Hi, I'd like us to build a floor-standing universal tensile tester for works labs that check rubber, plastic sheet and thin metal strip. It pulls a sample until it breaks and sends force and stretch to a PC. Think about 150 machines a year at a middle price: solid lab equipment, not a showpiece.

The toughest samples break at about 8 kN. They are strips and dumbbells up to 30 mm wide and 6 mm thick. Speeds run from 1 to 500 mm/min, as the rubber and plastics standards (ISO 37, ISO 527) ask. The grips must open to at least 400 mm apart, with 350 mm of clear width around the sample. Stretch has to be measured on the sample itself, not at the grips. We need up to 300 mm of it, read to 0.05 mm, and the gauge mustn't pull on the sample with more than 2 N. The frame itself shouldn't give more than half a millimetre at full pull. One person loads the samples, so a grip has to open with one hand.

It must stand within 850 x 700 mm, stay under 2.2 m high and weigh no more than 300 kg. The customer rolls it into place, and then it has to stand firm. Power is an ordinary 230 V single-phase socket. Put an emergency stop on the front. A wrong setting must not wreck the force sensor, and nothing may drop if the power fails.

---

## What the pull asks for

The strongest samples break at 8 kN, so I rate the machine at 10 kN. Rubber sets the top speed of 500 mm/min, or 8.3 mm/s. The useful power is small: 10,000 N x 0.0083 m/s = 83 W. Stiffness and alignment therefore matter more than power. The other load cases are grips that run into each other at full speed, a power cut under load, and rolling the machine across a floor.

## One column or two

A single column would leave the sample open on three sides. With 350 mm of clear width, its face stands at least 175 mm from the sample, so it bends under at least 10 kN x 0.175 m = 1.75 kN m. If it were stiff enough to give only 0.5 mm at the grip, its top would still lean about 1 mm sideways with the grips 400 mm apart, and that bends the sample.

I choose two screws, 255 mm either side of the load axis, with a crosshead between them. The pull is then symmetrical. The column covers leave 420 mm clear and carry none of the test force.

The sample pulls the crosshead down onto the flanges of the ball nuts, so the screws below it are in compression, 5 kN each. At the top of the travel about 970 mm of screw is loaded. On a 21 mm core with pinned ends it buckles at about 20 kN, four times the load.

## Keeping the frame stiff

The crosshead is S355 plate 45 mm thick. As a plain beam 120 mm deep over the 510 mm between screws, it bends 0.14 mm. I make it 154 mm deep in the middle, which lowers that. The 48 mm base plate adds about 0.06 mm and the screws 0.07 mm at full height. Nuts and bearings add perhaps 0.04 mm, for a total near 0.3 mm.

Two 31.75 mm rods guide the crosshead in bronze bushes and hold up the top plate.

## Turning both screws together

Each 25 x 5 mm ball screw needs 5000 x 0.005 / (2π x 0.9) = 4.4 N m. One 5:1 belt stage would ask 8.8 / (5 x 0.96) = 1.8 N m of the motor, more than the 1.27 N m of a 400 W servo. Two stages, 20:120 and 20:100 teeth, give 30:1. The motor then needs 0.32 N m, and 3000 rpm gives exactly 500 mm/min. One layshaft drives both screws through toothed belts, which keeps the crosshead level.

The price of this choice is a motor that could pull 39 kN steadily and 118 kN at peak, so its force has to be limited.

## Gripping a sample that gets thinner

Rubber thins as it stretches and works loose in a screwed vice. Wedge jaws on 15° tapers tighten with the pull. They are 39.7 mm wide and open from 0 to 8 mm. A spring shuts them and a lever draws them back. The spring reaches about 40 N, and the 100:20 lever brings that down to 8 N at the hand.

With friction of 0.1, each jaw pushes its side of the grip outwards with 5 / tan(15° + 5.7°) = 13 kN. The grip bodies are therefore 42CrMo4 with a yield of at least 650 MPa, and the jaws are O1 hardened to 58 HRC.

## Following 300 mm of stretch

A clip-on gauge small enough to hang on thin rubber does not span 300 mm. Instead, two carriages run on 12 mm shafts behind the sample, each balanced by a counterweight inside the mast. Each carries an arm with two sprung fingers, whose knives touch the sample's faces. The spring's 7.2 N acts 12 mm from the pivot and the knife 42 mm from it, so the knife presses a thin sample with 2 N.

Each carriage draws a cord over a 55 mm pulley on a 2500-line encoder. Counting all four edges gives π x 55 / 10,000 = 0.017 mm a step. Stretch is the difference between the two.

## Stopping before the force sensor is hurt

The operator sets two stops on a rod in the right column. The crosshead shifts the rod, which opens a switch wired to the amplifier without passing through the controller. The amplifier's force limit is 12 kN, and a wired trip acts at 11 kN. I estimate that a crash at full speed ends at 14.2 kN. The load cell is safe to 15 kN.

Ball screws run back under load, so the motor has a spring-set brake. The emergency stop and both door switches act through a safety relay, and restarting takes a deliberate turn of the selector.

## Standing and rolling

The cabinet is a welded frame of 38.1 mm wide tube with the motor and electrics inside. Four castors rated at 100 kg each carry about 63 kg. Levelling feet on toes outside the frame take the weight in use. Screwed up by 6 mm, they hang 4 mm clear of the floor.

## Making 150 a year

This volume doesn't pay for press or casting tools.

- **Frame:** sawn tube, welded and powder coated.
- **Panels, doors and console:** laser-cut sheet, folded where needed.
- **Base plate, crosshead and top plate:** milled. The crosshead's seats for nuts, bushes and cell are bored in one set-up, so that they stay parallel.
- **Column covers:** one aluminium extrusion serves both sides. Two lengths of 1118 mm per machine make 335 m a year, enough for a simple die, and the section brings its own grooves and screw ports.
- **Grips, shafts and housings:** turned or milled from bar.

Motor, amplifier, load cell, ball screws, bearings, belts, encoders, switchgear, castors and feet are bought.

## Order of assembly

1. Weld the frame; fit feet, castors and switchgear.
2. Build screws, rods, layshaft and motor onto the base plate, then lower it onto the frame's pillars. The two screw belts are endless, so they go on while the layshaft is on the bench.
3. Lower the wired console over the rods, then crosshead and top plate. Level the crosshead before tensioning the belts.
4. Fit curtains, column covers, load cell, grips and extensometer.
5. Finish the wiring, close the panels, proof-load and calibrate.

## Check against the brief

- **8 kN samples:** the drive covers them, with its trip at 11 kN; the grip bodies' fatigue life isn't shown yet (see below), and the proof load is to be tested.
- **1 to 500 mm/min:** top speed met at 3000 rpm; steadiness at 1 mm/min to be tested.
- **Samples 30 x 6 mm:** met, with jaws 39.7 mm wide that open 8 mm.
- **Grips 400 mm apart:** met, 504 mm.
- **Clear width 350 mm:** met, 420 mm between the columns.
- **300 mm of stretch on the sample:** to be tested. The strip outside the knives stretches too, at least 8 mm of it at each end. With an 80 mm gauge length on 100 mm of free strip, the grips are fully open at 504 x 80 / 100 - 80 = 323 mm of stretch, if the strip stretches evenly and doesn't creep out of the jaws. A 50 mm gauge length needs 72 mm of free strip or less.
- **Force and stretch to a PC:** the measurement board and its USB lead are drawn; the software isn't in the model yet.
- **Read to 0.05 mm:** met as resolution, 0.035 mm with both encoders a step out; accuracy to be tested.
- **Gauge pull under 2 N:** to be tested; it depends on bush friction.
- **Frame gives under 0.5 mm:** about 0.3 mm worked out; to be tested.
- **One-handed grips:** met, 8 N.
- **Size and mass:** met, 756 x 600 mm, 1993 mm high, about 250 kg.
- **Rolls, then stands firm:** load met by the usual rule that three of the four castors must carry it all: 250 / 3 = 83 kg each, under 100 kg. In use the feet stand 702 x 546 mm apart and lift the castors 2 mm. Tipping isn't shown: the castors can stand as little as 294 mm apart front to back, so the centre of gravity has to be worked out.
- **230 V socket:** met, 600 W.
- **Emergency stop on the front:** met, though at about 0.6 m it is a low reach; operators have to try it, and it moves up if they are slow to hit it.
- **Force sensor survives a wrong setting:** to be tested; 14.2 kN against 15 kN is a thin margin.
- **Nothing drops in a power cut:** the brake is there for it; to be tested.
- **Middle price:** not costed; parts and machining have to be priced.

The test space has no shield, so operators need eye protection. That isn't enough when a strip snaps at 8 kN: before release the space must get a clear guard, interlocked so that a test runs only while it is shut. This need is missed so far, and three things have to be worked out:

- **Sheet:** how thick it must be to stop the ends of a snapped metal strip.
- **Rear:** how a screen passes round the mast and the gauge's arms and clears the crosshead, which reaches 94 mm behind the load axis.
- **Interlock:** how the operator can still bring the grips slowly to a sample with the guard open. Wired like the cabinet's door switches, it would cut the drive and ask for a turn of the selector at every sample.

Some weak spots stay open. The jaws' backs need grease every week. The grip body is highly stressed, an estimated 430 MPa over the lever's slot, and slipperier tapers raise that: without friction to 430 x 18.7 / 13.2 = 609 MPa, close to the yield of 650 MPa. Stress and fatigue life must be worked out before release, and the web over the slot thickened if they fall short. The gauge's clamps take up 16 mm of free sample beyond the gauge length, which rules out very short samples. The buyer must still be asked about the greasing and these samples.

design.py (build123d, millimetres) builds the pieces and their assembly, and ends with product, the parts list, where each made piece names the folder of its shop programs. Its other words: bodies: what moves as one, the first standing still; joins: how the copies of a body hold; joints: a tree, each at 0 in the pose drawn; stops: copies that meet at the end of a range; loops: pins that close a linkage; couples: gears, screws, belts and cables; followers: pushed along until they touch; springs: their two ends; cables: drawn only; order: each copy with the way it comes from, and how far; show: about six seconds of the product at work; slings: cloth or cord fast to two bodies; bends: pressed aside as the other moves; yearly: how many are made in a year; spec: the ratings, loads, sizes and flows of such a product; drives: what moves each axis; tools: tool points with their payload; harnesses: wires and cables with their ends, holds and runs, cut to length. Part 1 of 6:

FILE: design.py
"""Floor-standing two-column tensile tester, 10 kN, with a long-travel extensometer. The load axis is x = y = 0."""

from functools import cache
from itertools import accumulate, pairwise
from math import acos, asin, atan2, cos, degrees, dist, hypot, pi, radians, sin, tan

from build123d import *


# ---------------------------------------------------------------- stock and standards
PANEL, SKIN, STOUT, THICK, CAP_T, FLAT_T = 1.21, 1.52, 1.9, 3.04, 4.76, 6.35  # sheet gauges
EDGE_BREAK = 0.3  # on sheets too large to tumble, where a hand meets them
PITCH = {3: 0.5, 4: 0.7, 5: 0.8, 6: 1, 8: 1.25, 10: 1.5, 12: 1.75, 16: 2}
CORE = {3: 2.5, 4: 3.3, 5: 4.2, 6: 5, 8: 6.8, 10: 8.5, 12: 10.2, 16: 14}
CLEAR = {3: 3.4, 4: 4.5, 5: 5.5, 6: 6.6, 8: 9, 10: 11, 12: 13.5}
CLINCH_HOLE, DOWEL, DOWEL_SEAT = {3: 4.2, 4: 5.4}, 4, 4.1
SUNK = {6: 11, 10: 18, 12: 20}  # counterbores for ISO 4762 heads
UP, DOWN, LEFT, RIGHT, FORE, AFT = (0, 0, 1), (0, 0, -1), (-1, 0, 0), (1, 0, 0), (0, -1, 0), (0, 1, 0)
SIDES = (-1, 1)

# ---------------------------------------------------------------- cabinet
TUBE, TUBE_WALL, TUBE_R, TOP_RAIL = 38.1, 2, 3, 44.45
CAB_X, CAB_FRONT, CAB_BOTTOM, CAB_TOP = 370, -210, 70, 480
CAB_REAR = 270
POST_X, FRONT_Y, REAR_Y, MID_Y = CAB_X - TUBE / 2, CAB_FRONT + TUBE / 2, CAB_REAR - TUBE / 2, (CAB_FRONT + CAB_REAR) / 2
OPEN_X, OPEN_Y = CAB_X - TUBE, (CAB_REAR - CAB_FRONT) / 2 - TUBE
SILL, LINTEL = CAB_BOTTOM + TUBE, CAB_TOP - TOP_RAIL
TOE_L, TOE_FLAT, TOE_NOSE, FOOT_OUT, FOOT_D, FOOT_PAD = 60, 30, 17, 33, 54, 22
TOE_THREAD = 22.5  # the feet screw up by 6, which lifts them 4 off the floor for rolling
CASTOR_BAR, CASTOR_H, CASTOR_TRAIL, CASTOR_HOLES, WHEEL_D = 76.2, 68, 18, 46, 50
CASTOR_X, CASTOR_Y = OPEN_X - CASTOR_BAR / 2, 165
DOOR_GAP, DOOR_T, DOOR_LIP, HINGE_IN = 3, 20, 14, 20
DOOR_W, DOOR_H, DOOR_Z = OPEN_X - 1.5 * DOOR_GAP, LINTEL - SILL - 2 * DOOR_GAP, (SILL + LINTEL) / 2
DOOR_X, HINGE_X, HINGE_Y = (DOOR_W + DOOR_GAP) / 2, OPEN_X - DOOR_GAP - HINGE_IN, CAB_FRONT + DOOR_T / 2
DOOR_SWING = 134  # the door's face meets the post
PULL_X, PULL_W, PULL_H, PULL_RIM = 45, 38, 98, 5
SHELF_X, SHELF_FRONT, SHELF_REAR, FLOOR_TOP = 330, -187, 266, SILL + SKIN  # floor pan and belt guard
PANEL_LOW, PANEL_HIGH, COVER_LOW, COVER_HIGH = 89, 447, 470, 650  # rows of screws
PILLAR_D, PILLAR_THREAD = 31.75, (12, 25)
CATCH_X, INTERLOCK_X, CATCH_HOLES = 40, 110, 34
RIVET_D, RIVET_HEAD = 7, 1  # M5 rivet nuts
FLUSH_D, FLUSH_RIM, FLUSH_L = 6, 7.2, 8.5  # M4 rivet nuts, sunk under the panels

# ---------------------------------------------------------------- electrics
GEAR_Y, GEAR_Z, GEAR_W, GEAR_H = CAB_REAR - TUBE - RIVET_HEAD - STOUT, 305, 724, 230
RAIL_L, DUCT_X, DUCT_L, DUCT_RISE, DUCT_W, DUCT_D, DUCT_PITCH = 310, 50, 360, 98, 25, 40, 20
RAIL_GEAR = {  # x, width, height, depth, and terminals on each side
    "safety": (-117.5, 35, 90, 90, 7), "plus": (-90, 20, 50, 46, 4), "minus": (-70, 20, 50, 46, 4), "relay": (-50, 16, 80, 68, 3),
    "supply": (-10, 53, 90, 62, 6), "contactor": (50, 45, 76, 88, 5), "breaker": (90, 35, 82, 76, 2), "earth": (127.5, 25, 50, 46, 5),
}
AMPLIFIER_X, AMPLIFIER_D, AMPLIFIER_HOLES, FILTER_X, FILTER_L, FILTER_HOLES, BUSHING_H = 275, 135, 150, 190, 63, 85, 6
AMPLIFIER_PORTS = {"mains": (-10, 52, 16, 9), "motor": (-10, 22, 10, 10), "control": (8, -14, 9, 26), "encoder": (-10, -50, 8, 8)}  # x, y, width, height
BOARD_X, BOARD_W, BOARD_H, BOARD_T, BOARD_R, BOARD_HOLE, STANDOFF = -225, 140, 100, 1.6, 2, 3.2, 10
EARTH, STUD_FLANGE, STUD_L, LUG_T, MOUNT_H = (150, 252), 3, 13, 0.8, 4.5
WAY_Y, WAY_D, SAFETY_WAY = 165, 16, 20  # cable ways through the belt guard; with its cable in it, none lets a finger pass
WAYS_X = {"safety": 296, "cell": -272, "counters": -244, "limits": -211, "keys": -176}
BELT_WINDOW, HATCH_LAP, MOTOR_WAY = (138, -121, 148), (18, 8), 32  # the belts are changed through this window: half its width, front and rear
BULKHEAD_X, BULKHEAD_Y, BULKHEAD_LIP, BULKHEAD_HOLES, SWITCH_NOTCH = 368, -150, 20, 460, (25, 19)
GEAR_WINDOW, WINDOW_Z, COVER_LAP, COVER_T = (528, 266), 280, 18, 3  # the switchgear lies behind a screwed cover
PORT_Z, INLET_X, USB_X, FAN_X, FAN_HOLES, INLET_HOLES, USB_HOLES = 150, 240, -240, 0, 50, 60, 30

# ---------------------------------------------------------------- console
BASE_TOP, BASE_T = 663.5, 48
TABLE, BASE_UNDER = BASE_TOP + SKIN, BASE_TOP - BASE_T
CONSOLE_X, CONSOLE_FRONT, CHIN_Z, BROW_Z, SLOPE = 374, -225, 500, 556, 46
FIELD_S, FIELD_H = 67, 98  # middle and height of button plate and recess, up the slope
RECESS_W, RECESS_R, RECESS_ARC, KEYS_X, KEYS_W, KEYS_PITCH = 316, 100, 60, -267, 168, 80
RECESS_AXIS = RECESS_R * cos(radians(RECESS_ARC / 2))
BUTTON_S, LAMP_S, STOP_X, SELECTOR_X, DEVICE_HOLE, LAMP_HOLE = 56, 96, 215, 311, 22.5, 16.2
KEYS_WINDOW = (62, -32, 43)  # behind the button plate, which comes off with its devices
BUTTON_TRAVEL, STOP_TRAVEL, SELECTOR_ON, SELECTOR_START = 2, 4, 45, 90

# ---------------------------------------------------------------- load frame
COLUMN_IN, COLUMN_OUT, COLUMN_TOP, COLUMN_R, COLUMN_WALL = 210, 354, 1783, 14, 2.5
COLUMN_Y, MOUTH_Y, RIB_X = 75, 62, 229
GROOVES, GROOVE_W, GROOVE_DEPTH, GROOVE_LIP = (245, 302), 6, 4, 1.5
PORTS_X, PORT_Y, PORT_THREAD = (268, 330), 67.5, 14  # screw ports
BEAM_X, BEAM_Y, NECK_X, NECK_Y = 345, 60, 230, 40
BELLY_X, BELLY_Y = (165, 200), 94  # the crosshead is deeper between the columns, for stiffness
CROSS_Z, CROSS_T, TOP_T = 1210, 45, 28
CROSS_TOP, TOP_UNDER = CROSS_Z + CROSS_T, COLUMN_TOP - TOP_T
TRAVEL = (-400, 400)  # without grips and coupling
BASE_X, BASE_FRONT, BASE_REAR, TONGUE_X, TONGUE_Y, PILLARS_Y = 368, -100, 145, (130, 230), 261, (-75, 120)
SCREW_X, SCREW_D, LEAD, NUT_BODY, NUT_CIRCLE, NUT_FLANGE = 255, 25, 5, 40, 51, 10  # DIN 69051 nut
GUIDE_X, GUIDE_D, GUIDE_FOOT, GUIDE_HEAD, GUIDE_THREAD, BUSH_D = 318, 31.75, 25, 8, (10, 26), 40
BUSH_FLANGE, WIPER_H, WIPER_SEAT, GREASE_DROP, GREASE_HOLE, NIPPLE_THREAD = 7, 4, 4.5, 20, 3, 8
GREASE_GROOVE = (GUIDE_D + 2, -GREASE_DROP - 2, 2 - GREASE_DROP)
GUIDE_SEAT, SCREW_WAY, TOP_SEAT, TOP_WAY, ADAPTER_PILOT, MAST_WAY = GUIDE_D + 0.03, 40, 42, 32, 25, 24
BUFFER_H, OVERTRAVEL, COLLAR_D, COLLAR_H = 25, 2, 50, 15
BUFFER_TUBE, BUFFER_WALL = 38.1, 2.5
BUFFERS_Z = (CROSS_Z + TRAVEL[0] - OVERTRAVEL - BUFFER_H, CROSS_TOP + BUSH_FLANGE + TRAVEL[1] + OVERTRAVEL)
COLLARS_Z = (BUFFERS_Z[0] - COLLAR_H, BUFFERS_Z[1] + BUFFER_H)
CURTAIN_X, PLEAT, CURTAIN_W, PLEATS = 220.75, 15, 140, (40, 38)  # over the travel a pleat opens to 24 and closes to 2.6
LIFTING_EYES = (340, 40)

# ---------------------------------------------------------------- energy chain of the load cell's cable, in the right column
CHAIN_X, CHAIN_Y, CHAIN_H, CHAIN_W, CHAIN_WALL, CHAIN_PIN, CHAIN_PITCH = 290, 50, 10, 12, 1.2, 4, 20
CHAIN_RUNS, CHAIN_STOP = (11, 6, 11), 34  # links in the fixed run, the bend and the moving run; the most that a link folds
CHAIN_LINKS, CHAIN_R = sum(CHAIN_RUNS), CHAIN_PITCH / 2 / sin(pi / 2 / CHAIN_RUNS[1])
CHAIN_CLAMP, CLAMP_L, CHAIN_EAR, EAR_H, EAR_T = 13, 6, 11, 12, 3.5
CELL_CABLE, CABLE_R, CABLE_GROOVE, CABLE_DEPTH, GROOVE_X = 4.4, 25, 8, 8, 190
CONDUIT, CONDUIT_WALL, CONDUIT_LEG = 7.938, 0.8, 12  # square brass tube, 5/16 in
CHAIN_MOVING = CROSS_Z + 43
CHAIN_FIXED = CHAIN_MOVING + (CHAIN_RUNS[2] - CHAIN_RUNS[0]) * CHAIN_PITCH
TROUGH_X, TROUGH_Y, TROUGH_W, TROUGH_D = 335.5, 2 * CHAIN_Y - NECK_Y, 89, 18
GLAND_X, GLAND_H, GLAND_THREAD = 330, 22, (12, 1.5)

# ---------------------------------------------------------------- drive: HTD 5M belts, 30 to 1
BELT_PITCH, BELT_W, BELT_BACK, BELT_TOOTH, FACE_W = 5, 15, 1.7, 3, 18
BELT_GROOVE, BELT_DEPTH, TOOTH_TIP, FLANK = 3.2, 2.1, 0.45, 8  # ISO 13050, type H: a round floor, flared flanks and rounded tips
PINION_TEETH, SCREW_TEETH, LAY_TEETH = 20, 100, 120
LAY_Y, MOTOR_Y, MOTOR_CIRCLE = 96, -87, 70
HOUSING_D, HOUSING_IN, HOUSING_FLANGE, HOUSING_CIRCLE = 58, 22, 12, 72
HOUSING_GAP = 0.4  # under the flange, so that its screws clamp the outer rings, whose widths stray by 0.12 each
THRUST_TOP = BASE_UNDER + HOUSING_IN
THRUST_UNDER = THRUST_TOP - 28
LOCKNUT_TOP, LOCKNUT_H = THRUST_UNDER - 6, 9.6
PULLEY_TOP, PULLEY_H = LOCKNUT_TOP - 11, 42
PULLEY_UNDER = PULLEY_TOP - PULLEY_H
JOURNAL_Z = COLUMN_TOP - 12.5
CAGE_T, CAGE_X, CAGE_Y, CAGE_H, WIDE_WASHER = 14, 115, 125, 82, 4
CAGE_PILLAR_D, CAGE_PILLAR_BORE, MOTOR_PILLAR_D = 28.575, 17, 25.4
KEY_W, KEYWAY_DEPTH, KEYSEAT_DEPTH, LAY_D, SCREW_END, LIGHTENING = 5, 2.3, 3, 14, 17, 44
LAY_SEAT, CAGE_SEAT, CAGE_HOLE, CAGE_SPIGOT, MOTOR_SPIGOT, MOTOR_SLOT = 12.01, 28, 23, 22, 50, 27  # 6001: k6 and H7, so a plate slides off by hand
CAGE_TOP = BASE_UNDER - CAGE_T
CAGE_UNDER = CAGE_TOP - CAGE_H
MOTOR_Z, MOTOR_SHAFT, MOTOR_PILLAR = 513, 30, (60, -80)
MOTOR_L, MOTOR_SOCKET_Y, MOTOR_SOCKETS = 170, 42, {"motor": -102, "brake": -130, "encoder": -158}
FIRST_BELT = MOTOR_Z + MOTOR_SHAFT - FACE_W
LAY_KEY, LAY_KEY_Z, LAY_THREAD, FLANGE_D, MOTOR_HUB = 63, (PULLEY_TOP + FIRST_BELT) / 2, (5, 12), 38, 8
LAY_JOURNALS = [(CAGE_UNDER - 7.5, FIRST_BELT - 3), (CAGE_TOP, CAGE_TOP + 8)]

# ---------------------------------------------------------------- travel limits
LIMIT_X, LIMIT_Y, LIMIT_D, LIMIT_PLAY, ROD_COLLAR = GROOVES[0], -52, 7.938, 5, 10
KNOBS_Z = (1095, 1625)
LIMIT_GUIDE, SPRING_WELL, STOP_BORE, STRIKER_BORE = 8.2, 13, 8.1, 10
DOG, DOG_UP, DOG_DOWN, POINTER_DROP, POINTER_SPACER = 19.05, 22, 17, 11, 14
POINTER_Y = LIMIT_Y - DOG / 2 - POINTER_SPACER
LIMIT_SPRING, CAM_Z, CAM_R, CAM_SWITCHES, SWITCH_X = 24, BASE_TOP + LIMIT_PLAY, 7.5, (24, 44), 272
STRIKER_Z, STRIKER_W, STRIKER_T, STRIKER_SCREWS = CROSS_Z + 8, 19.05, 12.7, (268, 284)
LIMIT_TRIP, SLOT_SPARE = 3, 8  # the rod's way until a switch opens; the slot's room beyond the rod's play
KNOB_ENDS = (STRIKER_Z - STRIKER_T / 2 + TRAVEL[0] + LIMIT_TRIP - DOG_UP, STRIKER_Z + STRIKER_T / 2 + TRAVEL[1] - LIMIT_TRIP + DOG_DOWN)
LIMIT_SLOT = (round(KNOB_ENDS[0] - POINTER_DROP - LIMIT_PLAY - SLOT_SPARE), round(KNOB_ENDS[1] + LIMIT_PLAY + SLOT_SPARE))
ROD_COLLARS_Z = (BASE_UNDER - LIMIT_PLAY, KNOB_ENDS[0] - DOG_DOWN, KNOB_ENDS[1] + DOG_UP + ROD_COLLAR)  # a spring's seat, and the ends of the stops' range

# ---------------------------------------------------------------- load string
CELL_W, CELL_H, CELL_T, CELL_SLOT, CELL_PIN, CELL_SEAT = 64, 70, 25, 14, 12.5, 16
CELL_Z = CROSS_Z - CELL_H / 2
CELL_LID, CELL_LID_SUNK, CELL_CUT, CELL_CUT_END, CELL_BOLT_SEAT = 21, 0.3, 4, 17, 26
CELL_PILOT, CELL_PILOT_H = 18, 2.5  # centres the cell in the crosshead
RELIEF, STUD_FLATS, SPRING_BORE, LEVER_BALL, LEVER_PIN = 3, 19, 14, 10, 5
COUPLING_W, COUPLING_TOP, CLAMP_Z = 46, 1135, 1117
TAIL_BORE, TAIL_D, TAIL_Z, TAIL_NECK = 10.32, 10.28, (1105, 1119), 2  # 13/32 in: the coupling is centred and squared on the stud's tail
GRIP_BASES, GRIP_H, GRIP_T = (726, 1054), 112, 40
STEM_D, STEM_THREAD, STEM_PITCH, STEM_IN, NUT_ROOM, PIN_DROP, PIN_D, SOCKET_DEPTH = 20, 24, 1.5, 16, 6, 36, 10, 44
ADAPTER_D, ADAPTER_FLANGE, ADAPTER_T, ADAPTER_CIRCLE, PIN_L, CLIP_AT = 34, 68, 13, 51, 53, 48
PIN_KNOB, PIN_KNOB_L, PIN_PLAY, CHECK_NUT, NUT_PLAY = 15, 12, 0.05, 40, 0.5
TOMMY_D, TOMMY_DEPTH = 3, 5  # for a pin spanner on the check nuts
WEDGE, MOUTH, POCKET_FLOOR, JAW_HEEL, JAW_FACE, TOOTH = 15, 13, 54, 70, 30, 1.2
JAW_RELIEF = 6  # the open jaw's heel clears the round corner of the pocket
HOOK, HOOK_DEPTH, HOOK_R = (JAW_HEEL + 4, JAW_HEEL + 8.1), 13.5, 0.762
JAW_PIN, JAW_PIN_L, JAW_SLOT = (12.5, 91), 45, 4.3  # a pin through each jaw runs in the retainers, along the taper
PIVOT_X, PIVOT_Z, LEVER_ARM, LEVER_L, LEVER_TILT = 17.5, 34.5, 20, 100, 22
LEVER_SLOT = 25  # just passes the lever's ball: the web above it ties the grip's two cheeks together
STROKE = 2 * LEVER_ARM * sin(radians(LEVER_TILT))
JAW_RUN = STROKE / cos(radians(WEDGE))
BALL_X, BALL_Z = PIVOT_X - LEVER_ARM * cos(radians(LEVER_TILT)), PIVOT_Z + STROKE / 2
PUSHER_D, PUSHER_FOOT, PUSHER_SLOT, GRIP_SPRING = 16, STEM_IN + STROKE, (18, 8, 6.5), 32
RETAINER_HOLES = [(s * y, z) for s in SIDES for y, z in ((36, 42), (31, 85))]
SOCKET_AT, LOOP_CLIP, SOCKET_BORE, ELBOW = (198, -48, CROSS_Z - 10), (166, -BEAM_Y, CROSS_Z + 22), 8.2, 6
SOCKET_L, SOCKET_WALL = 13, 3  # IEC 61076-2-104: 7.5 of the M8 x 1 stand free of the nut for the plug

# ---------------------------------------------------------------- extensometer
MAST_Y, MAST_FOOT, MAST_BOTTOM, MAST_TOP, MAST_PLATE = 185, 12.7, 713, 1919, 10
MAST_L, PEDESTAL_Z, PEDESTAL_CIRCLE = MAST_TOP - MAST_BOTTOM, TABLE + MAST_FOOT, 52
PEDESTAL_H, PEDESTAL_D, CABLE_ENTRY = MAST_BOTTOM - MAST_PLATE - PEDESTAL_Z, 63, (10, 14)
FOOT_SPAN, FOOT_HOLES = (-83, 55), [(x, y) for x in (-72, 44) for y in (121, 249)]
SHAFTS_Y, TIE_X, TIE_Y, TIE_D, TIE_BORE = (145, 175), 36, 175, 15.875, 16
POST_W, POST_D, POST_Y = 72, 38, 215
POST_RIB, WEIGHT_WAY = 2, 26
POST_PORTS = [(s * 31, POST_Y + t * 14) for s in SIDES for t in SIDES]
MAST_HOLES = [(0, y) for y in SHAFTS_Y] + [(s * TIE_X, TIE_Y) for s in SIDES] + POST_PORTS
HOOD_W, HOOD_D, HOOD_H, HOOD_FACET = 152, 140, 74, 40
HOOD_GAP = 0.6  # round the head plate, for bending, welding and coat
HOOD_POST, HOOD_POSTS_APART = 60, 114  # the lid is screwed down on two standoffs
CORD_X, CORD_Y, BRACKET_X = 15, 160, 24
SHEAVE_Z = MAST_TOP + MAST_PLATE + HOOD_POST / 2  # the cord pulleys run clear, midway between head plate and lid
SHEAVE_D, SHEAVE_Y = POST_Y - CORD_Y, (POST_Y + CORD_Y) / 2
SHEAVE_BORE, SHEAVE_GROOVE, SHEAVE_LIP, HUB_R, HUB_SCREW = 6, 1.3, 1, 8, -7
WEIGHT_TOP, WEIGHT_D, WEIGHT_NECK, WEIGHT_FLAT = 1790, 25.4, 12, 10
WEIGHTS_L = (104, 98)  # the lower weight lifts its carriage to the gauge rod; the upper lets both sink to the rest collar
CARRIAGE_X, CARRIAGE_FRONT, CARRIAGE_REAR, CARRIAGE_H, CARRIAGES_Z = 21, 130, 190, 36, (875, 905)
LINEAR_D, LINEAR_L, SHAFT_WAY = 21, 30, 14  # LM12 bushes
CORD_HOLE, CORD_TAIL, CORD_WAY, GAUGE_HOLE, GROMMET_HOLE, SPRING_SEAT = 2, 3.2, 5, 5.1, 8, (6, 2)
FINGER_Z, FINGER_T, FINGER_PLAY, FINGER_IN, FINGER_OUT, FINGER_LUG = 5, 8, 0.1, 7, 16, 2.1  # two fingers close on the specimen's faces
CENTRE_PIN, ARM_PIVOT, ARM_SPRING, TAIL_PIN, ARM_TAIL = 29, 42, 54, 62, 66  # along the fingers, from the load axis
FINGER_Y, SPRING_END, KNIFE_Z = (FINGER_IN + FINGER_OUT) / 2, FINGER_IN + SPRING_SEAT[1], FINGER_Z + FINGER_PLAY
ARM_IN, ARM_Z, ARM_T, ARM_NECK = 12, FINGER_Z + FINGER_T, 5.5, 5
KNUCKLE_R, KNUCKLE_PIN, DISC_H, ARM_PARK = 8, 6, 0.5, 90  # the arms swing out of the test space
KNUCKLE = (ARM_IN + KNUCKLE_R, CARRIAGE_FRONT + KNUCKLE_R)
KNUCKLE_SIDE, KNUCKLE_REAR = (v + KNUCKLE_R for v in KNUCKLE)
ARM_PIN, ARM_SWING = 4, 13.5  # the tails meet their pin with the knives 18 apart
KNIFE_W, KNIFE_CROWN, KNIFE_LAND, KNIFE_ANGLE = 16, 30, 0.1, 25
GAUGE_ROD, GAUGE_D, GAUGE_L, KNOB_UP, KNOB_STUD, KNOB_RELIEF, REST_PIN = (-16, 150), 5, 90, 12, 20, 8, (164, 32)
REST_TOP, REST_D, REST_H = CARRIAGES_Z[1] + REST_PIN[1] - DOWEL / 2, 28, 16
STAY_X, STAY_W, STAY_H, STAY_D, STAY_FLOOR, STAY_BAR_Z, STAY_BAR_HOLES = 73, 38, 58, 40, 8, 1772, (TIE_X - 7, TIE_X + 7)
STAY_BAR_W, STAY_BAR_T = 25.4, 12.7
BUMPER_H = 10  # rubber rings end the carriages' travel
BUMPER_Z = STAY_BAR_Z - STAY_BAR_T / 2 - BUMPER_H
HEAD_CABLE, MAST_CABLE = (-62, 160), 5.4
CORD_D, CORD_BALL, CORD_STEP = 0.8, 3, 22  # a ball is swaged on a cord's end at the carriage
BALL_SEAT = CORD_BALL / 2 * cos(asin(CORD_HOLE / CORD_BALL))
STRAP_X, STRAP_Z, STRAP_PITCH = -74, 777, 5.6


# ---------------------------------------------------------------- helpers
def at(x=0, y=0, z=0, way=UP):
    """A place whose z points along way: out of the face, for a screw or its hole."""
    return Location(Plane((x, y, z), x_dir=AFT if abs(way[0]) == 1 else RIGHT, z_dir=way))


def on(points, z=0, way=UP):
    return [at(x, y, z, way) for x, y in points]


def grid(w, h, x=0, y=0):
    return [(x + s * w / 2, y + t * h / 2) for s in SIDES for t in SIDES]


def pair(w, x=0, y=0):
    return [(x + s * w / 2, y) for s in SIDES]


def ring(d, angles, x=0, y=0):
    return [(x + d / 2 * cos(radians(a)), y + d / 2 * sin(radians(a))) for a in angles]


def within(frames, places):
    return [frame * place for frame in frames for place in places]


def outline(corners, plane=Plane.XY):
    """A sketch through corners (u, v), or (u, v, radius) where they are rounded."""
    points, ends, arcs = [Vector(c[0], c[1]) for c in corners], [], []
    for k, (corner, p) in enumerate(zip(corners, points)):
        if len(corner) == 2:
            ends.append((p, p))
            continue
        a, b = (points[k - 1] - p).normalized(), (points[(k + 1) % len(points)] - p).normalized()
        half, r = acos(a.dot(b)) / 2, corner[2]
        ends.append((p + a * (r / tan(half)), p + b * (r / tan(half))))
        arcs.append(Edge.make_three_point_arc(ends[-1][0], p + (a + b).normalized() * (r / sin(half) - r), ends[-1][1]))
    lines = [Edge.make_line(ends[k - 1][1], end[0]) for k, end in enumerate(ends) if (ends[k - 1][1] - end[0]).length > 1e-6]
    face = Face(Wire.combine(lines + arcs, 1e-5)[0])
    return plane * (face if face.normal_at().Z > 0 else -face)


def mirrored(corners):
    """Half an outline, completed across u = 0."""
    return [*corners, *((-c[0], *c[1:]) for c in reversed(corners))]


def folded(line, t, plane=Plane.XY):
    """The section of a bent sheet: the metal lies left of line, and the inside radius is t."""
    points = [Vector(*p) for p in line]
    ways = [(b - a).normalized() for a, b in zip(points, points[1:])]
    near, far = [], []
    for p, a, b in zip(points, [ways[0], *ways], [*ways, ways[-1]]):
        q, turn = p + Vector(UP).cross(a + b) * (t / (1 + a.dot(b))), a.cross(b).Z
        radii = ((), ()) if abs(turn) < 1e-9 else ((2 * t,), (t,)) if turn > 0 else ((t,), (2 * t,))
        near.append((p.X, p.Y, *radii[0]))
        far.append((q.X, q.Y, *radii[1]))
    return outline(near + far[::-1], plane)


def turn(profile, mode=Mode.ADD):
    """Revolves (radius, z) about z."""
    revolve(outline(profile, Plane.XZ), Axis.Z, mode=mode)


def block(x0, x1, y0, y1, z0, z1, r=0, mode=Mode.ADD):
    corners = [(x, y, r) if r else (x, y) for x, y in ((x0, y0), (x1, y0), (x1, y1), (x0, y1))]
    extrude(outline(corners, Plane.XY.offset(z0)), z1 - z0, mode=mode)


def slab(w, h, z0, z1, r=0, mode=Mode.ADD):
    block(-w / 2, w / 2, -h / 2, h / 2, z0, z1, r, mode)


def boss(d, z0, z1, places=(Location(),), mode=Mode.ADD):
    with Locations(*[place * Pos(0, 0, (z0 + z1) / 2) for place in places]):
        Cylinder(d / 2, z1 - z0, mode=mode)


def bore(d, z0, z1):
    boss(d, z0, z1, mode=Mode.SUBTRACT)


def hexagon(flats, z0, z1, mode=Mode.ADD):
    extrude(outline(ring(flats / cos(pi / 6), range(0, 360, 60)), Plane.XY.offset(z0)), z1 - z0, mode=mode)


def drill(places, d, depth):
    boss(d, -depth, 0, places, Mode.SUBTRACT)


def tap(places, m, depth):
    """Blind threads, with the core hole three pitches deeper."""
    drill(places, m, depth)
    drill(places, CORE[m], depth + 3 * PITCH[m])


def counterbore(places, m, depth, d, sunk):
    drill(places, CLEAR[m], depth)
    drill(places, d, sunk)


def countersink(places, m, depth):
    """For ISO 10642 heads."""
    drill(places, CLEAR[m], depth)
    with Locations(*places):
        Cone(m / 2, 1.12 * m, 0.62 * m, align=(Align.CENTER, Align.CENTER, Align.MAX), mode=Mode.SUBTRACT)


def slot(places, length, width, depth, angle=0):
    with BuildSketch(mode=Mode.PRIVATE) as sketch:
        SlotOverall(length, width, rotation=angle)
    extrude([place * sketch.face() for place in places], -depth, mode=Mode.SUBTRACT)


def break_ends(part, size=0.5):
    """Chamfers the rims of the top and bottom faces."""
    levels = part.faces().filter_by(Plane.XY).group_by(Axis.Z)
    chamfer([edge for face in (*levels[0], *levels[-1]) for edge in face.outer_wire().edges()], size)


def break_edges(*faces):
    """Chamfers the outline and cut-outs of a sheet's faces; its round holes lie under screw heads."""
    chamfer([edge for face in faces for edge in face.edges() if not edge.is_closed], EDGE_BREAK)


def tip_radius(teeth):
    return (teeth * BELT_PITCH / pi - 1.14) / 2


def toothed(teeth):
    """The section of an HTD 5M pulley."""
    tip, r, flare = tip_radius(teeth), BELT_GROOVE / 2, radians(FLANK)
    apex = tip - BELT_DEPTH + r - r / sin(flare)
    mouth = FLANK - degrees(asin(apex * sin(flare) / tip))
    groove = [(tip, -mouth, TOOTH_TIP), (apex, 0, r), (tip, mouth, TOOTH_TIP)]
    return outline([(*ring(2 * out, [360 * k / teeth + a])[0], round_off) for k in range(teeth) for out, a, round_off in groove])


def keyed_bore(d, z0, z1):
    """For a DIN 6885 key, 5 x 5, toward +x."""
    bore(d, z0, z1)
    block(0, d / 2 + KEYWAY_DEPTH, -KEY_W / 2, KEY_W / 2, z0, z1, mode=Mode.SUBTRACT)


def on_slope(x, s, out=0):
    return Pos(0, CONSOLE_FRONT, BROW_Z) * Rot(SLOPE, 0, 0) * Pos(x, s, out)


def octagon(inset):
    x, y, cut = HOOD_W / 2 - inset, HOOD_D / 2 - inset, HOOD_FACET - inset * (1 - tan(pi / 8))
    return mirrored([(x - cut, -y, 2), (x, cut - y, 2), (x, y - cut, 2), (x - cut, y, 2)])


# ---------------------------------------------------------------- places
BOTH = [Rot(0, 0, 180), Location()]  # left and right of the load axis
CAB_SIDES = [Pos(0, MID_Y) * side for side in BOTH]
TOES = [Pos(s * POST_X, y, CAB_BOTTOM) * Rot(0, 0, a) for y, a in ((CAB_FRONT, 180), (CAB_REAR, 0)) for s in SIDES]
FEET = within(TOES, [Pos(0, FOOT_OUT, -CAB_BOTTOM) * Rot(0, 0, 30)])
CASTORS = [Pos(s * CASTOR_X, MID_Y + t * CASTOR_Y, CAB_BOTTOM) * side for t in SIDES for s, side in zip(SIDES, BOTH)]
WHEELS = within(CASTORS, [at(CASTOR_TRAIL, 0, WHEEL_D / 2 - CASTOR_H, FORE)])
PILLARS = [(s * POST_X, y) for s in SIDES for y in PILLARS_Y]
DOORS = [at(s * DOOR_X, CAB_FRONT, DOOR_Z, FORE) * side for s, side in zip(SIDES, BOTH)]
HINGES = [at(s * HINGE_X, HINGE_Y, z, way) for s in SIDES for z, way in ((SILL, UP), (LINTEL, DOWN))]
SCREW_ROW = (-270, 0, 270)
SHELF_HOLES = [(x, y) for y in (SHELF_FRONT + 7, REAR_Y) for x in (-200, 200)]
HATCH_HOLES = [(s * (BELT_WINDOW[0] + HATCH_LAP[0] / 2), y) for s in SIDES for y in (-80, 100)]
LIP_HOLES = pair(BULKHEAD_HOLES, y=BULKHEAD_Y + BULKHEAD_LIP - 7)
WINDOW = at(0, BULKHEAD_Y, WINDOW_Z, FORE)
WINDOW_HOLES = [(k * (GEAR_WINDOW[0] / 2 - 40), s * (GEAR_WINDOW[1] + COVER_LAP) / 2) for k in (-1, 0, 1) for s in SIDES]
SIDE_HOLES = [at(CAB_X + PANEL, y, z, RIGHT) for z in (PANEL_LOW, PANEL_HIGH) for y in (-170, 0, 170)]
REAR_HOLES = [at(x, CAB_REAR + PANEL, z, AFT) for z in (PANEL_LOW, PANEL_HIGH) for x in SCREW_ROW]
COVER_HOLES = [at(x, CAB_REAR + PANEL, z, AFT) for z in (COVER_LOW, COVER_HIGH) for x in SCREW_ROW]
UNDER_PANEL = [at(z=-PANEL)]
FLUSH_NUTS = {  # by the rail that they are set in
    "Front sill-1": on(SHELF_HOLES[:2], SILL),
    "Front lintel-1": on(SHELF_HOLES[:2], LINTEL, DOWN),
    "Rear sill-1": on(SHELF_HOLES[2:], SILL) + within(REAR_HOLES[:3], UNDER_PANEL),
    "Rear lintel-1": on(SHELF_HOLES[2:], LINTEL, DOWN) + within(REAR_HOLES[3:] + COVER_HOLES[:3], UNDER_PANEL),
    **{f"Side {rail}-{k}": within([side], within(holes, UNDER_PANEL)) for k, side in enumerate(CAB_SIDES, 1) for rail, holes in (("sill", SIDE_HOLES[:3]), ("lintel", SIDE_HOLES[3:]))},
}
FLUSH_PLACES = [(rail, place) for rail, places in FLUSH_NUTS.items() for place in places]
CATCHES, INTERLOCKS = (on(pair(2 * x, y=CAB_FRONT + DOOR_T), FLOOR_TOP) for x in (CATCH_X, INTERLOCK_X))
CATCH_EARS = on(pair(CATCH_HOLES, y=24), 3)
GEAR_HOLES = [at(x, GEAR_Y, z, FORE) for x, z in grid(2 * POST_X, GEAR_H - 40, y=GEAR_Z)]
AMPLIFIER, FILTER, RAIL, BOARD = (at(x, GEAR_Y, GEAR_Z, FORE) for x in (AMPLIFIER_X, FILTER_X, 0, BOARD_X))
DUCTS = [at(DUCT_X, GEAR_Y, GEAR_Z + s * DUCT_RISE, FORE) for s in SIDES]
ON_RAIL = {name: at(x, GEAR_Y, GEAR_Z, FORE) for name, (x, *_) in RAIL_GEAR.items()}
AMPLIFIER_EARS, FILTER_EARS = (on([(0, s * span / 2) for s in SIDES], 2) for span in (AMPLIFIER_HOLES, FILTER_HOLES))
RAIL_HOLES, DUCT_HOLES = on(pair(RAIL_L - 20), 1), on(pair(DUCT_L - 100), 2)
BUSHINGS = [FILTER * at(0, s * FILTER_L / 2, DUCT_D / 2, (0, s, 0)) for s in SIDES]
BOARD_HOLES = [(k * (BOARD_W / 2 - 5), s * (BOARD_H / 2 - 5)) for k in (-1, 0, 1) for s in SIDES]
GEAR_SCREWS = [*within([AMPLIFIER], AMPLIFIER_EARS), *within([FILTER], FILTER_EARS), *within([RAIL], RAIL_HOLES), *within(DUCTS, DUCT_HOLES)]
GEAR_NUTS = [at(screw.position.X, GEAR_Y + STOUT, screw.position.Z, AFT) for screw in GEAR_SCREWS]
STANDOFF_NUTS = within([BOARD], on(BOARD_HOLES, -STOUT, DOWN))
CATCH_NUTS = within(CATCHES + INTERLOCKS, within(CATCH_EARS, [at(z=-3 - SKIN, way=DOWN)]))
INLET, USB, FAN = (at(x, CAB_REAR + PANEL, PORT_Z, AFT) for x in (INLET_X, USB_X, FAN_X))
PORT_SCREWS = [*within([INLET], on(pair(INLET_HOLES), 3)), *within([USB], on(pair(USB_HOLES), 3))]
FAN_SCREWS = within([FAN], on(grid(FAN_HOLES, FAN_HOLES)))
KEYS, RECESS = on_slope(KEYS_X, FIELD_S, PANEL), on_slope(0, FIELD_S, -SKIN)
RECESS_EDGE = Pos(0, 0, RECESS_AXIS) * Rot(-RECESS_ARC / 2, 0, 0) * Pos(0, 0, -RECESS_R - SKIN)
KEY_HOLES, LAMP_HOLES = (on(pair(KEYS_PITCH, y=s - FIELD_S)) for s in (BUTTON_S, LAMP_S))
KEYS_SCREWS = on(grid(KEYS_W - 18, FIELD_H - 18))
BUTTONS, LAMPS = within([KEYS], KEY_HOLES), within([KEYS], LAMP_HOLES)
STOP, SELECTOR = on_slope(STOP_X, FIELD_S - 7), on_slope(SELECTOR_X, FIELD_S - 7)
CONSOLE_HOLES, COLUMN_DOWELS = grid(688, 60), grid(2 * PORTS_X[0], 2 * PORT_Y)
COLUMN_PORTS, CAP_HOLES = [(x, s * PORT_Y) for x in PORTS_X for s in SIDES], [(290, s * 40) for s in SIDES]
SCREWS, GUIDES = pair(2 * SCREW_X), pair(2 * GUIDE_X)
BUSH_NIPPLES = [at(x, -NECK_Y, CROSS_TOP - GREASE_DROP, FORE) for x, _ in GUIDES]
WIPERS = on(GUIDES, CROSS_Z + WIPER_SEAT, DOWN) + on(GUIDES, CROSS_TOP + BUSH_FLANGE - WIPER_SEAT)
HOUSING_HOLES, NUT_HOLES = ring(HOUSING_CIRCLE, range(0, 360, 60)), ring(NUT_CIRCLE, (45, 90, 135, 225, 270, 315))
CAGE_PILLARS, MOTOR_PILLARS = pair(2 * CAGE_X, y=CAGE_Y), pair(2 * MOTOR_PILLAR[0], y=MOTOR_PILLAR[1])
DIAGONALS = (45, 135, 225, 315)
MOTOR_HOLES, ADAPTER_HOLES = ring(MOTOR_CIRCLE, DIAGONALS, y=MOTOR_Y), ring(ADAPTER_CIRCLE, DIAGONALS)
PEDESTAL_HOLES = ring(PEDESTAL_CIRCLE, DIAGONALS, y=MAST_Y)
LIMIT_SWITCHES = [at(SWITCH_X, LIMIT_Y, CAM_Z + z, LEFT) for z in CAM_SWITCHES]
SWITCH_FOOT = [(SWITCH_X + x, LIMIT_Y) for x in (10, 22)]
SOCKET_HOLES = [(SOCKET_AT[0] - 5, SOCKET_AT[1] + y) for y in (16, 28)]
CONDUIT_MOUTH = (GROOVE_X, CHAIN_Y - CABLE_R - CONDUIT_LEG, CROSS_Z + CABLE_DEPTH / 2)
CONDUIT_ENDS = [at(*CONDUIT_MOUTH, FORE), at(GROOVE_X + CABLE_R + CONDUIT_LEG, CHAIN_Y, CONDUIT_MOUTH[2], RIGHT)]
CHAIN_ENDS = [Pos(CHAIN_X + s * CHAIN_R, CHAIN_Y, z) * side for s, z, side in zip(SIDES, (CHAIN_MOVING, CHAIN_FIXED), BOTH[::-1])]
CHAIN_SCREW = at(CHAIN_EAR, NECK_Y - CHAIN_Y, -CHAIN_CLAMP, AFT)
LINK_HEADINGS = [min(max(k + 0.5 - CHAIN_RUNS[0], 0) / CHAIN_RUNS[1], 1) * 180 for k in range(CHAIN_LINKS)]
LINKS = list(accumulate((b - a for a, b in pairwise(LINK_HEADINGS)), lambda link, fold: link * Pos(0, 0, CHAIN_PITCH) * Rot(0, fold, 0), initial=Location()))
TROUGH_HOLES = pair(40, CHAIN_X, CHAIN_Y - 1)
GLANDS = [at(GLAND_X, s * CHAIN_Y, BASE_UNDER, DOWN) for s in SIDES]
WAYS = {name: at(x, WAY_Y, LINTEL) for name, x in WAYS_X.items()}
WELD_STUDS = {  # for the earth wires: the copy that carries each, and its place
    "frame": ("Rear post-2", at(OPEN_X, REAR_Y, PORT_Z, LEFT)),
    "left post": ("Front post-1", at(-POST_X, CAB_FRONT + TUBE, 400, AFT)),
    "right post": ("Front post-2", at(POST_X, CAB_FRONT + TUBE, 400, AFT)),
    "console": ("Console-1", at(263, CONSOLE_FRONT + SKIN, 535, AFT)),
    "panel": ("Rear panel-1", at(170, CAB_REAR, PORT_Z, FORE)),
    "left door": ("Door-1", at(-270, CAB_FRONT + PANEL, 310, AFT)),
    "right door": ("Door-2", at(270, CAB_FRONT + PANEL, 310, AFT)),
    "left sill": ("Side sill-1", at(-POST_X, -90, SILL)),
    "right sill": ("Side sill-2", at(POST_X, -90, SILL)),
    "left panel": ("Side panel-1", at(-CAB_X, MID_Y, 200, RIGHT)),
    "right panel": ("Side panel-2", at(CAB_X, MID_Y, 200, LEFT)),
    "low post": ("Rear post-1", at(-OPEN_X, REAR_Y, PORT_Z, RIGHT)),
    "high post": ("Rear post-1", at(-OPEN_X, REAR_Y, 360, RIGHT)),
    "floor": ("Floor pan-1", at(-300, 150, FLOOR_TOP)),
    "guard": ("Belt guard-1", at(-255, REAR_Y, LINTEL - PANEL, DOWN)),
}
STUDS, BASE_EARTH = [place for _, place in WELD_STUDS.values()], at(280, 130, BASE_UNDER, DOWN)
ACROSS = Rot(0, 0, 90)
TIE_ROWS = {  # rows of tie mounts: the copy that they stick to, and their places; the cable runs along each one's x
    "doors": ("Floor pan-1", [at(0, -110, FLOOR_TOP), *(at(-INTERLOCK_X, y, FLOOR_TOP) * ACROSS for y in (-40, 55, 150))]),
    "keys": ("Belt guard-1", [at(WAYS_X["keys"], y, LINTEL) * ACROSS for y in (-85, 15, 115)]),
    "safety": ("Side lintel-2", [at(OPEN_X, y, LINTEL + 12, LEFT) for y in (-90, 0, 90)]),
    "side": ("Side lintel-2", [at(OPEN_X, 170, LINTEL + 32, LEFT)]),
    "limits": ("Belt guard-1", [*(at(260, y, LINTEL) * ACROSS for y in (0, 120)), *(at(x, 195, LINTEL) for x in (180, 70, -40, -150))]),
    "rear": ("Rear lintel-1", [at(x, CAB_REAR - TUBE, LINTEL + 32, FORE) for x in (260, 145, 30, -85, -200)]),
    "mast": ("Rear lintel-1", [at(-168, REAR_Y - 6, CAB_TOP)]),
    "tongue": ("Base plate-1", [at(-122, 240, BASE_UNDER, DOWN)]),
    "mains": ("Belt guard-1", [at(265, 125, LINTEL - PANEL, DOWN) * ACROSS]),
    "motor": ("Belt guard-1", [at(175, 20, LINTEL - PANEL, DOWN)]),
    "encoder": ("Belt guard-1", [at(175, 50, LINTEL - PANEL, DOWN)]),
    "control": ("Floor pan-1", [at(x, 20, FLOOR_TOP) for x in (-40, 70, 180)]),
    "brake": ("Belt guard-1", [at(-169, y, LINTEL - PANEL, DOWN) * ACROSS for y in (50, 125)]),
    "usb": ("Mounting plate-1", [at(USB_X, GEAR_Y, 201, FORE) * ACROSS]),
    "trough": ("Chain trough-1", [at(GLAND_X - 6, TROUGH_Y, z, FORE) * ACROSS for z in range(1160, 739, -105)]),
}
TIE_MOUNTS = {f"{row} {k}": (copy, place) for row, (copy, places) in TIE_ROWS.items() for k, place in enumerate(places, 1)}
GRIPS = [Pos(0, 0, GRIP_BASES[0]), Pos(0, 0, GRIP_BASES[1]) * Rot(180, 0, 0)]
GRIP_PINS = [grip * at(x / 2, 0, -PIN_DROP, RIGHT) for grip, x in zip(GRIPS, (ADAPTER_D, COUPLING_W))]
TOMMY_HOLES = [Rot(0, 0, a) * at(CHECK_NUT / 2, 0, -(NUT_ROOM + NUT_PLAY) / 2, RIGHT) for a in DIAGONALS]
RETAINERS = within(GRIPS, [side * at(GRIP_T / 2, way=RIGHT) for side in BOTH])
CARRIAGES = [Pos(0, 0, CARRIAGES_Z[0]) * Rot(0, 180, 0), Pos(0, 0, CARRIAGES_Z[1])]
CLAMPS = [Pos(0, 0, CARRIAGES_Z[0]) * Rot(180, 0, 0), Pos(0, 0, CARRIAGES_Z[1])]
FINGERS = [Pos(0, 0, FINGER_Z + FINGER_T / 2) * Rot(a, 0, 0) for a in (180, 0)]
WEIGHTS = on(pair(2 * CORD_X, y=POST_Y), WEIGHT_TOP)
CORD_ENDS = [carriage * at(CORD_X, CORD_Y, z) for carriage, z in zip(CARRIAGES, (CARRIAGE_H + BALL_SEAT, CORD_STEP - BALL_SEAT))]
CORD_CLAMP = at(-CORD_D / 2, 0, -WEIGHT_FLAT / 2, RIGHT)
BUSH_KEEPER = at(0, sum(SHAFTS_Y) / 2, CARRIAGE_H)  # one washer holds both bushes
ARM_PIVOTS, ARM_PINS = [(ARM_PIVOT, s * FINGER_Y) for s in SIDES], [(CENTRE_PIN, 0), (TAIL_PIN, 0)]
KNIFE_HOLES = pair(KNIFE_W / 2, y=FINGER_Y)
KNUCKLE_SEATS = {s: at(s * KNUCKLE[0], KNUCKLE[1], ARM_Z + ARM_T, DOWN) for s in SIDES}  # in the lower and the upper carriage
KNUCKLES = [carriage * seat for carriage, seat in zip(CARRIAGES, KNUCKLE_SEATS.values())]
HEADS = [Pos(0, SHEAVE_Y, SHEAVE_Z) * side for side in BOTH]
ENCODER_HOLES, BRACKET_FOOT = ring(30, (90, 210, 330)), [(46, s * 25) for s in SIDES]
BRACKET_DROP = MAST_TOP + MAST_PLATE - SHEAVE_Z
HOOD_LID = Pos(0, MAST_Y, MAST_TOP + MAST_PLATE + HOOD_POST)
HOOD_HOLES = [(0, s * HOOD_POSTS_APART / 2) for s in SIDES]
HOOD_POSTS = within([HOOD_LID], on(HOOD_HOLES, -HOOD_POST))
STAY_FOOT, STAY_BACK = pair(16, STAY_X, BEAM_Y - 26), [(STAY_X, COLUMN_TOP + z) for z in (20, 35)]


# ---------------------------------------------------------------- standard parts
@cache
def make_cap_screw(m, length):
    """ISO 4762."""
    head, key = {3: (5.5, 2.5), 4: (7, 3), 5: (8.5, 4), 6: (10, 5), 8: (13, 6), 10: (16, 8), 12: (18, 10)}[m]
    with BuildPart() as part:
        turn([(0, -length), (0.4 * m, -length), (m / 2, 0.1 * m - length), (m / 2, 0), (head / 2, 0), (head / 2, 0.9 * m), (0.45 * head, m), (0, m)])
        hexagon(key, 0.45 * m, m, Mode.SUBTRACT)
    return part.part


@cache
def make_button_screw(m, length):
    """ISO 7380."""
    with BuildPart() as part:
        turn([(0, -length), (m / 2, -length), (m / 2, 0), (0.95 * m, 0), (0.9 * m, 0.55 * m, 0.5 * m), (0, 0.55 * m)])
        hexagon({3: 2, 4: 2.5}[m], 0.15 * m, m, Mode.SUBTRACT)
    return part.part


@cache
def make_sunk_screw(m, length):
    """ISO 10642."""
    with BuildPart() as part:
        turn([(0, -length), (m / 2, -length), (m / 2, -0.62 * m), (1.12 * m, 0), (0, 0)])
        hexagon({3: 2, 4: 2.5, 5: 3}[m], -0.45 * m, 0, Mode.SUBTRACT)
    return part.part


@cache
def make_set_screw(m, length):
    """ISO 4026."""
    with BuildPart() as part:
        turn([(0, -length), (0.38 * m, -length), (m / 2, 0.12 * m - length), (m / 2, 0), (0, 0)])
        hexagon(m / 2, -0.45 * m, 0, Mode.SUBTRACT)
    return part.part


@cache
def make_shoulder_screw(d, shoulder, m, length):
    """The shoulder stands on z = 0."""
    with BuildPart() as part:
        boss(m, -length, 0)
        boss(d - 0.04, 0, shoulder)
        boss(d + 4, shoulder, shoulder + 0.75 * d)
        hexagon(d / 2, shoulder + 0.3 * d, shoulder + d, Mode.SUBTRACT)
    return part.part


@cache
def make_nut(m, flats, height):
    with BuildPart() as part:
        hexagon(flats, 0, height)
        turn([(m / 2, 0), (flats / 2, 0), (0.6 * flats, 0.04 * flats), (0.6 * flats, height - 0.04 * flats), (flats / 2, height), (m / 2, height)], Mode.INTERSECT)
    return part.part


@cache
def make_ring(inside, outside, height):
    """Washers, spacers, bushes and coil springs."""
    with BuildPart() as part:
        boss(outside, 0, height)
        bore(inside, 0, height)
    return part.part


@cache
def make_dowel(d, length):
    with BuildPart() as part:
        boss(d, 0, length)
        break_ends(part, 0.1 * d)
    return part.part


@cache
def make_spring_pin(d, length):
    """ISO 8752, with its slit closed as in the hole."""
    with BuildPart() as part:
        add(make_dowel(d, length))
        bore(0.6 * d, 0, length)
    return part.part


@cache
def make_key(length):
    """DIN 6885 A, 5 x 5; z = 0 is the shaft's surface."""
    with BuildPart() as part:
        with BuildSketch(Plane.XY.offset(-3)):
            SlotOverall(length, 5, rotation=90)
        extrude(amount=5)
    return part.part


@cache
def make_clinch_nut(m):
    shank, (r, height) = CLINCH_HOLE[m] / 2, {3: (3.15, 1.5), 4: (3.95, 2)}[m]
    with BuildPart() as part:
        turn([(m / 2, -0.9), (shank, -0.9), (shank, 0), (r, 0), (r, height), (m / 2, height)])
    return part.part


def make_flush_nut():
    r = FLUSH_D / 2
    with BuildPart() as part:
        turn([(2, -FLUSH_L), (r, -FLUSH_L), (r, r - FLUSH_RIM / 2), (FLUSH_RIM / 2, 0), (2, 0)])
    return part.part


def make_rivet_nut():
    with BuildPart() as part:
        turn([(2.5, -11), (RIVET_D / 2, -11), (RIVET_D / 2, 0), (5, 0), (5, RIVET_HEAD), (2.5, RIVET_HEAD)])
    return part.part


def make_clamp_lever(foot, reach):
    """Adjustable hand lever with an M6 stud; z = 0 is the stud's tip, the handle points to -y."""
    with BuildPart() as part:
        turn([(0, 0), (2.4, 0), (3, 0.6), (3, foot), (6, foot), (6, foot + 5), (9, foot + 6), (9, foot + 24, 3), (0, foot + 24)])
        for y, z, w, h in ((-4, 15, 13, 14), (-0.35 * reach, 22, 9, 11), (-0.8 * reach, 27, 10, 10), (-reach, 28, 13, 11)):
            with BuildSketch(Plane((0, y, foot + z), x_dir=RIGHT, z_dir=FORE)):
                RectangleRounded(w, h, 3.5)
        loft()
        hexagon(3, foot + 21, foot + 24, Mode.SUBTRACT)
    return part.part

def make_thumbscrew(length, d, height, flutes):
    """M4, with a fluted knob standing on z = 0."""
    with BuildPart() as part:
        turn([(0, -length), (1.5, -length), (2, 0.5 - length), (2, 0), (d / 2, 0), (d / 2, height, 1.5), (0, height)])
        drill(on(ring(1.12 * d, range(0, 360, 360 // flutes)), height), 1.8 * d / flutes, height)
    return part.part


# ---------------------------------------------------------------- cabinet
def box_section(w, h, plane):
    with BuildSketch(plane, mode=Mode.PRIVATE) as sketch:
        RectangleRounded(w, h, TUBE_R)
        RectangleRounded(w - 2 * TUBE_WALL, h - 2 * TUBE_WALL, TUBE_R - TUBE_WALL, mode=Mode.SUBTRACT)
    return sketch.sketch


def make_front_post():
    with BuildPart() as part:
        extrude(box_section(TUBE, TUBE, Plane.XY.offset(CAB_BOTTOM)), CAB_TOP - CAB_BOTTOM)
    return part.part


def make_rear_post():
    with BuildPart() as part:
        add(make_front_post())
        drill([at(0, -TUBE / 2, hole.position.Z, FORE) for hole in GEAR_HOLES[:2]], RIVET_D, TUBE_WALL)
    return part.part


def make_post_plug():
    inside = TUBE - 2 * TUBE_WALL
    with BuildPart() as part:
        slab(TUBE, TUBE, -2, 0, TUBE_R)
        slab(inside - 3, inside - 3, 0, 14, 1)
        for z in (3, 7, 11):  # ribs
            slab(inside + 0.06, inside + 0.06, z, z + 1.5, TUBE_R - TUBE_WALL)
        slab(inside - 6, inside - 6, 0, 14, mode=Mode.SUBTRACT)
    return part.part


def flush_seats(places):
    drill(places, FLUSH_D, TUBE_WALL)
    with Locations(*places):
        Cone(FLUSH_D / 2, FLUSH_RIM / 2, (FLUSH_RIM - FLUSH_D) / 2, align=(Align.CENTER, Align.CENTER, Align.MAX), mode=Mode.SUBTRACT)


def cross_rail(y, top):
    """A front or rear rail, with holes for shelf, door pivots and panels."""
    height, face, way = (TOP_RAIL, LINTEL, DOWN) if top else (TUBE, SILL, UP)
    with BuildPart() as part:
        extrude(box_section(TUBE, height, Plane(at(0, y, face - way[2] * height / 2, RIGHT))), OPEN_X, both=True)
        flush_seats(FLUSH_NUTS[f"{'Front' if y == FRONT_Y else 'Rear'} {'lintel' if top else 'sill'}-1"])
        if y == FRONT_Y:
            drill(HINGES, RIVET_D, TUBE_WALL)
    return part.part


def make_front_sill():
    return cross_rail(FRONT_Y, False)


def make_front_lintel():
    return cross_rail(FRONT_Y, True)


def make_rear_sill():
    return cross_rail(REAR_Y, False)


def make_rear_lintel():
    return cross_rail(REAR_Y, True)


def side_rail(z, height):
    with BuildPart() as part:
        extrude(box_section(TUBE, height, Plane(at(POST_X, 0, z + height / 2, FORE))), OPEN_Y, both=True)
        flush_seats(within(SIDE_HOLES, UNDER_PANEL))
    return part.part


def make_side_sill():
    return side_rail(CAB_BOTTOM, TUBE)


def make_side_lintel():
    return side_rail(LINTEL, TOP_RAIL)


def make_toe():
    with BuildPart() as part:
        extrude(outline([(0, 0), (TOE_L, 0), (TOE_L, TOE_NOSE), (TOE_FLAT, TUBE), (0, TUBE)], Plane.YZ), TUBE / 2, both=True)
        tap([at(0, FOOT_OUT, 0, DOWN)], 16, TOE_THREAD)
    return part.part


def make_castor_bar(deburred=True):
    with BuildPart() as part:
        slab(CASTOR_BAR, 2 * OPEN_Y, 0, FLAT_T)
        if deburred:
            break_ends(part, EDGE_BREAK)
        drill([hole for t in SIDES for hole in on(grid(CASTOR_HOLES, CASTOR_HOLES, y=t * CASTOR_Y), FLAT_T)], 6, FLAT_T)
    return part.part


def make_pillar():
    with BuildPart() as part:
        boss(PILLAR_D, 0, BASE_UNDER - CAB_TOP)
        tap([at(z=BASE_UNDER - CAB_TOP)], *PILLAR_THREAD)
    return part.part


def make_foot_pad():
    with BuildPart() as part:
        turn([(0, 0), (FOOT_D / 2, 0, 8), (FOOT_D / 2, FOOT_PAD, 3), (FOOT_D / 2 - 4, FOOT_PAD), (FOOT_D / 2 - 4, 14), (0, 14)])
    return part.part


def make_foot_stud():
    with BuildPart() as part:
        turn([(0, 14), (FOOT_D / 2 - 4, 14), (FOOT_D / 2 - 4, 31, 9), (8, 37), (8, CAB_BOTTOM + 16), (0, CAB_BOTTOM + 16)])
        hexagon(24, 38, 56)
    return part.part


def make_castor_plate():
    with BuildPart() as part:
        slab(60, 60, -3, 0, 6)
        boss(44, -7, -3)
        boss(10, -13, -7)
        boss(16, -15, -13)
        drill(on(grid(CASTOR_HOLES, CASTOR_HOLES)), CLEAR[6], 3)
    return part.part
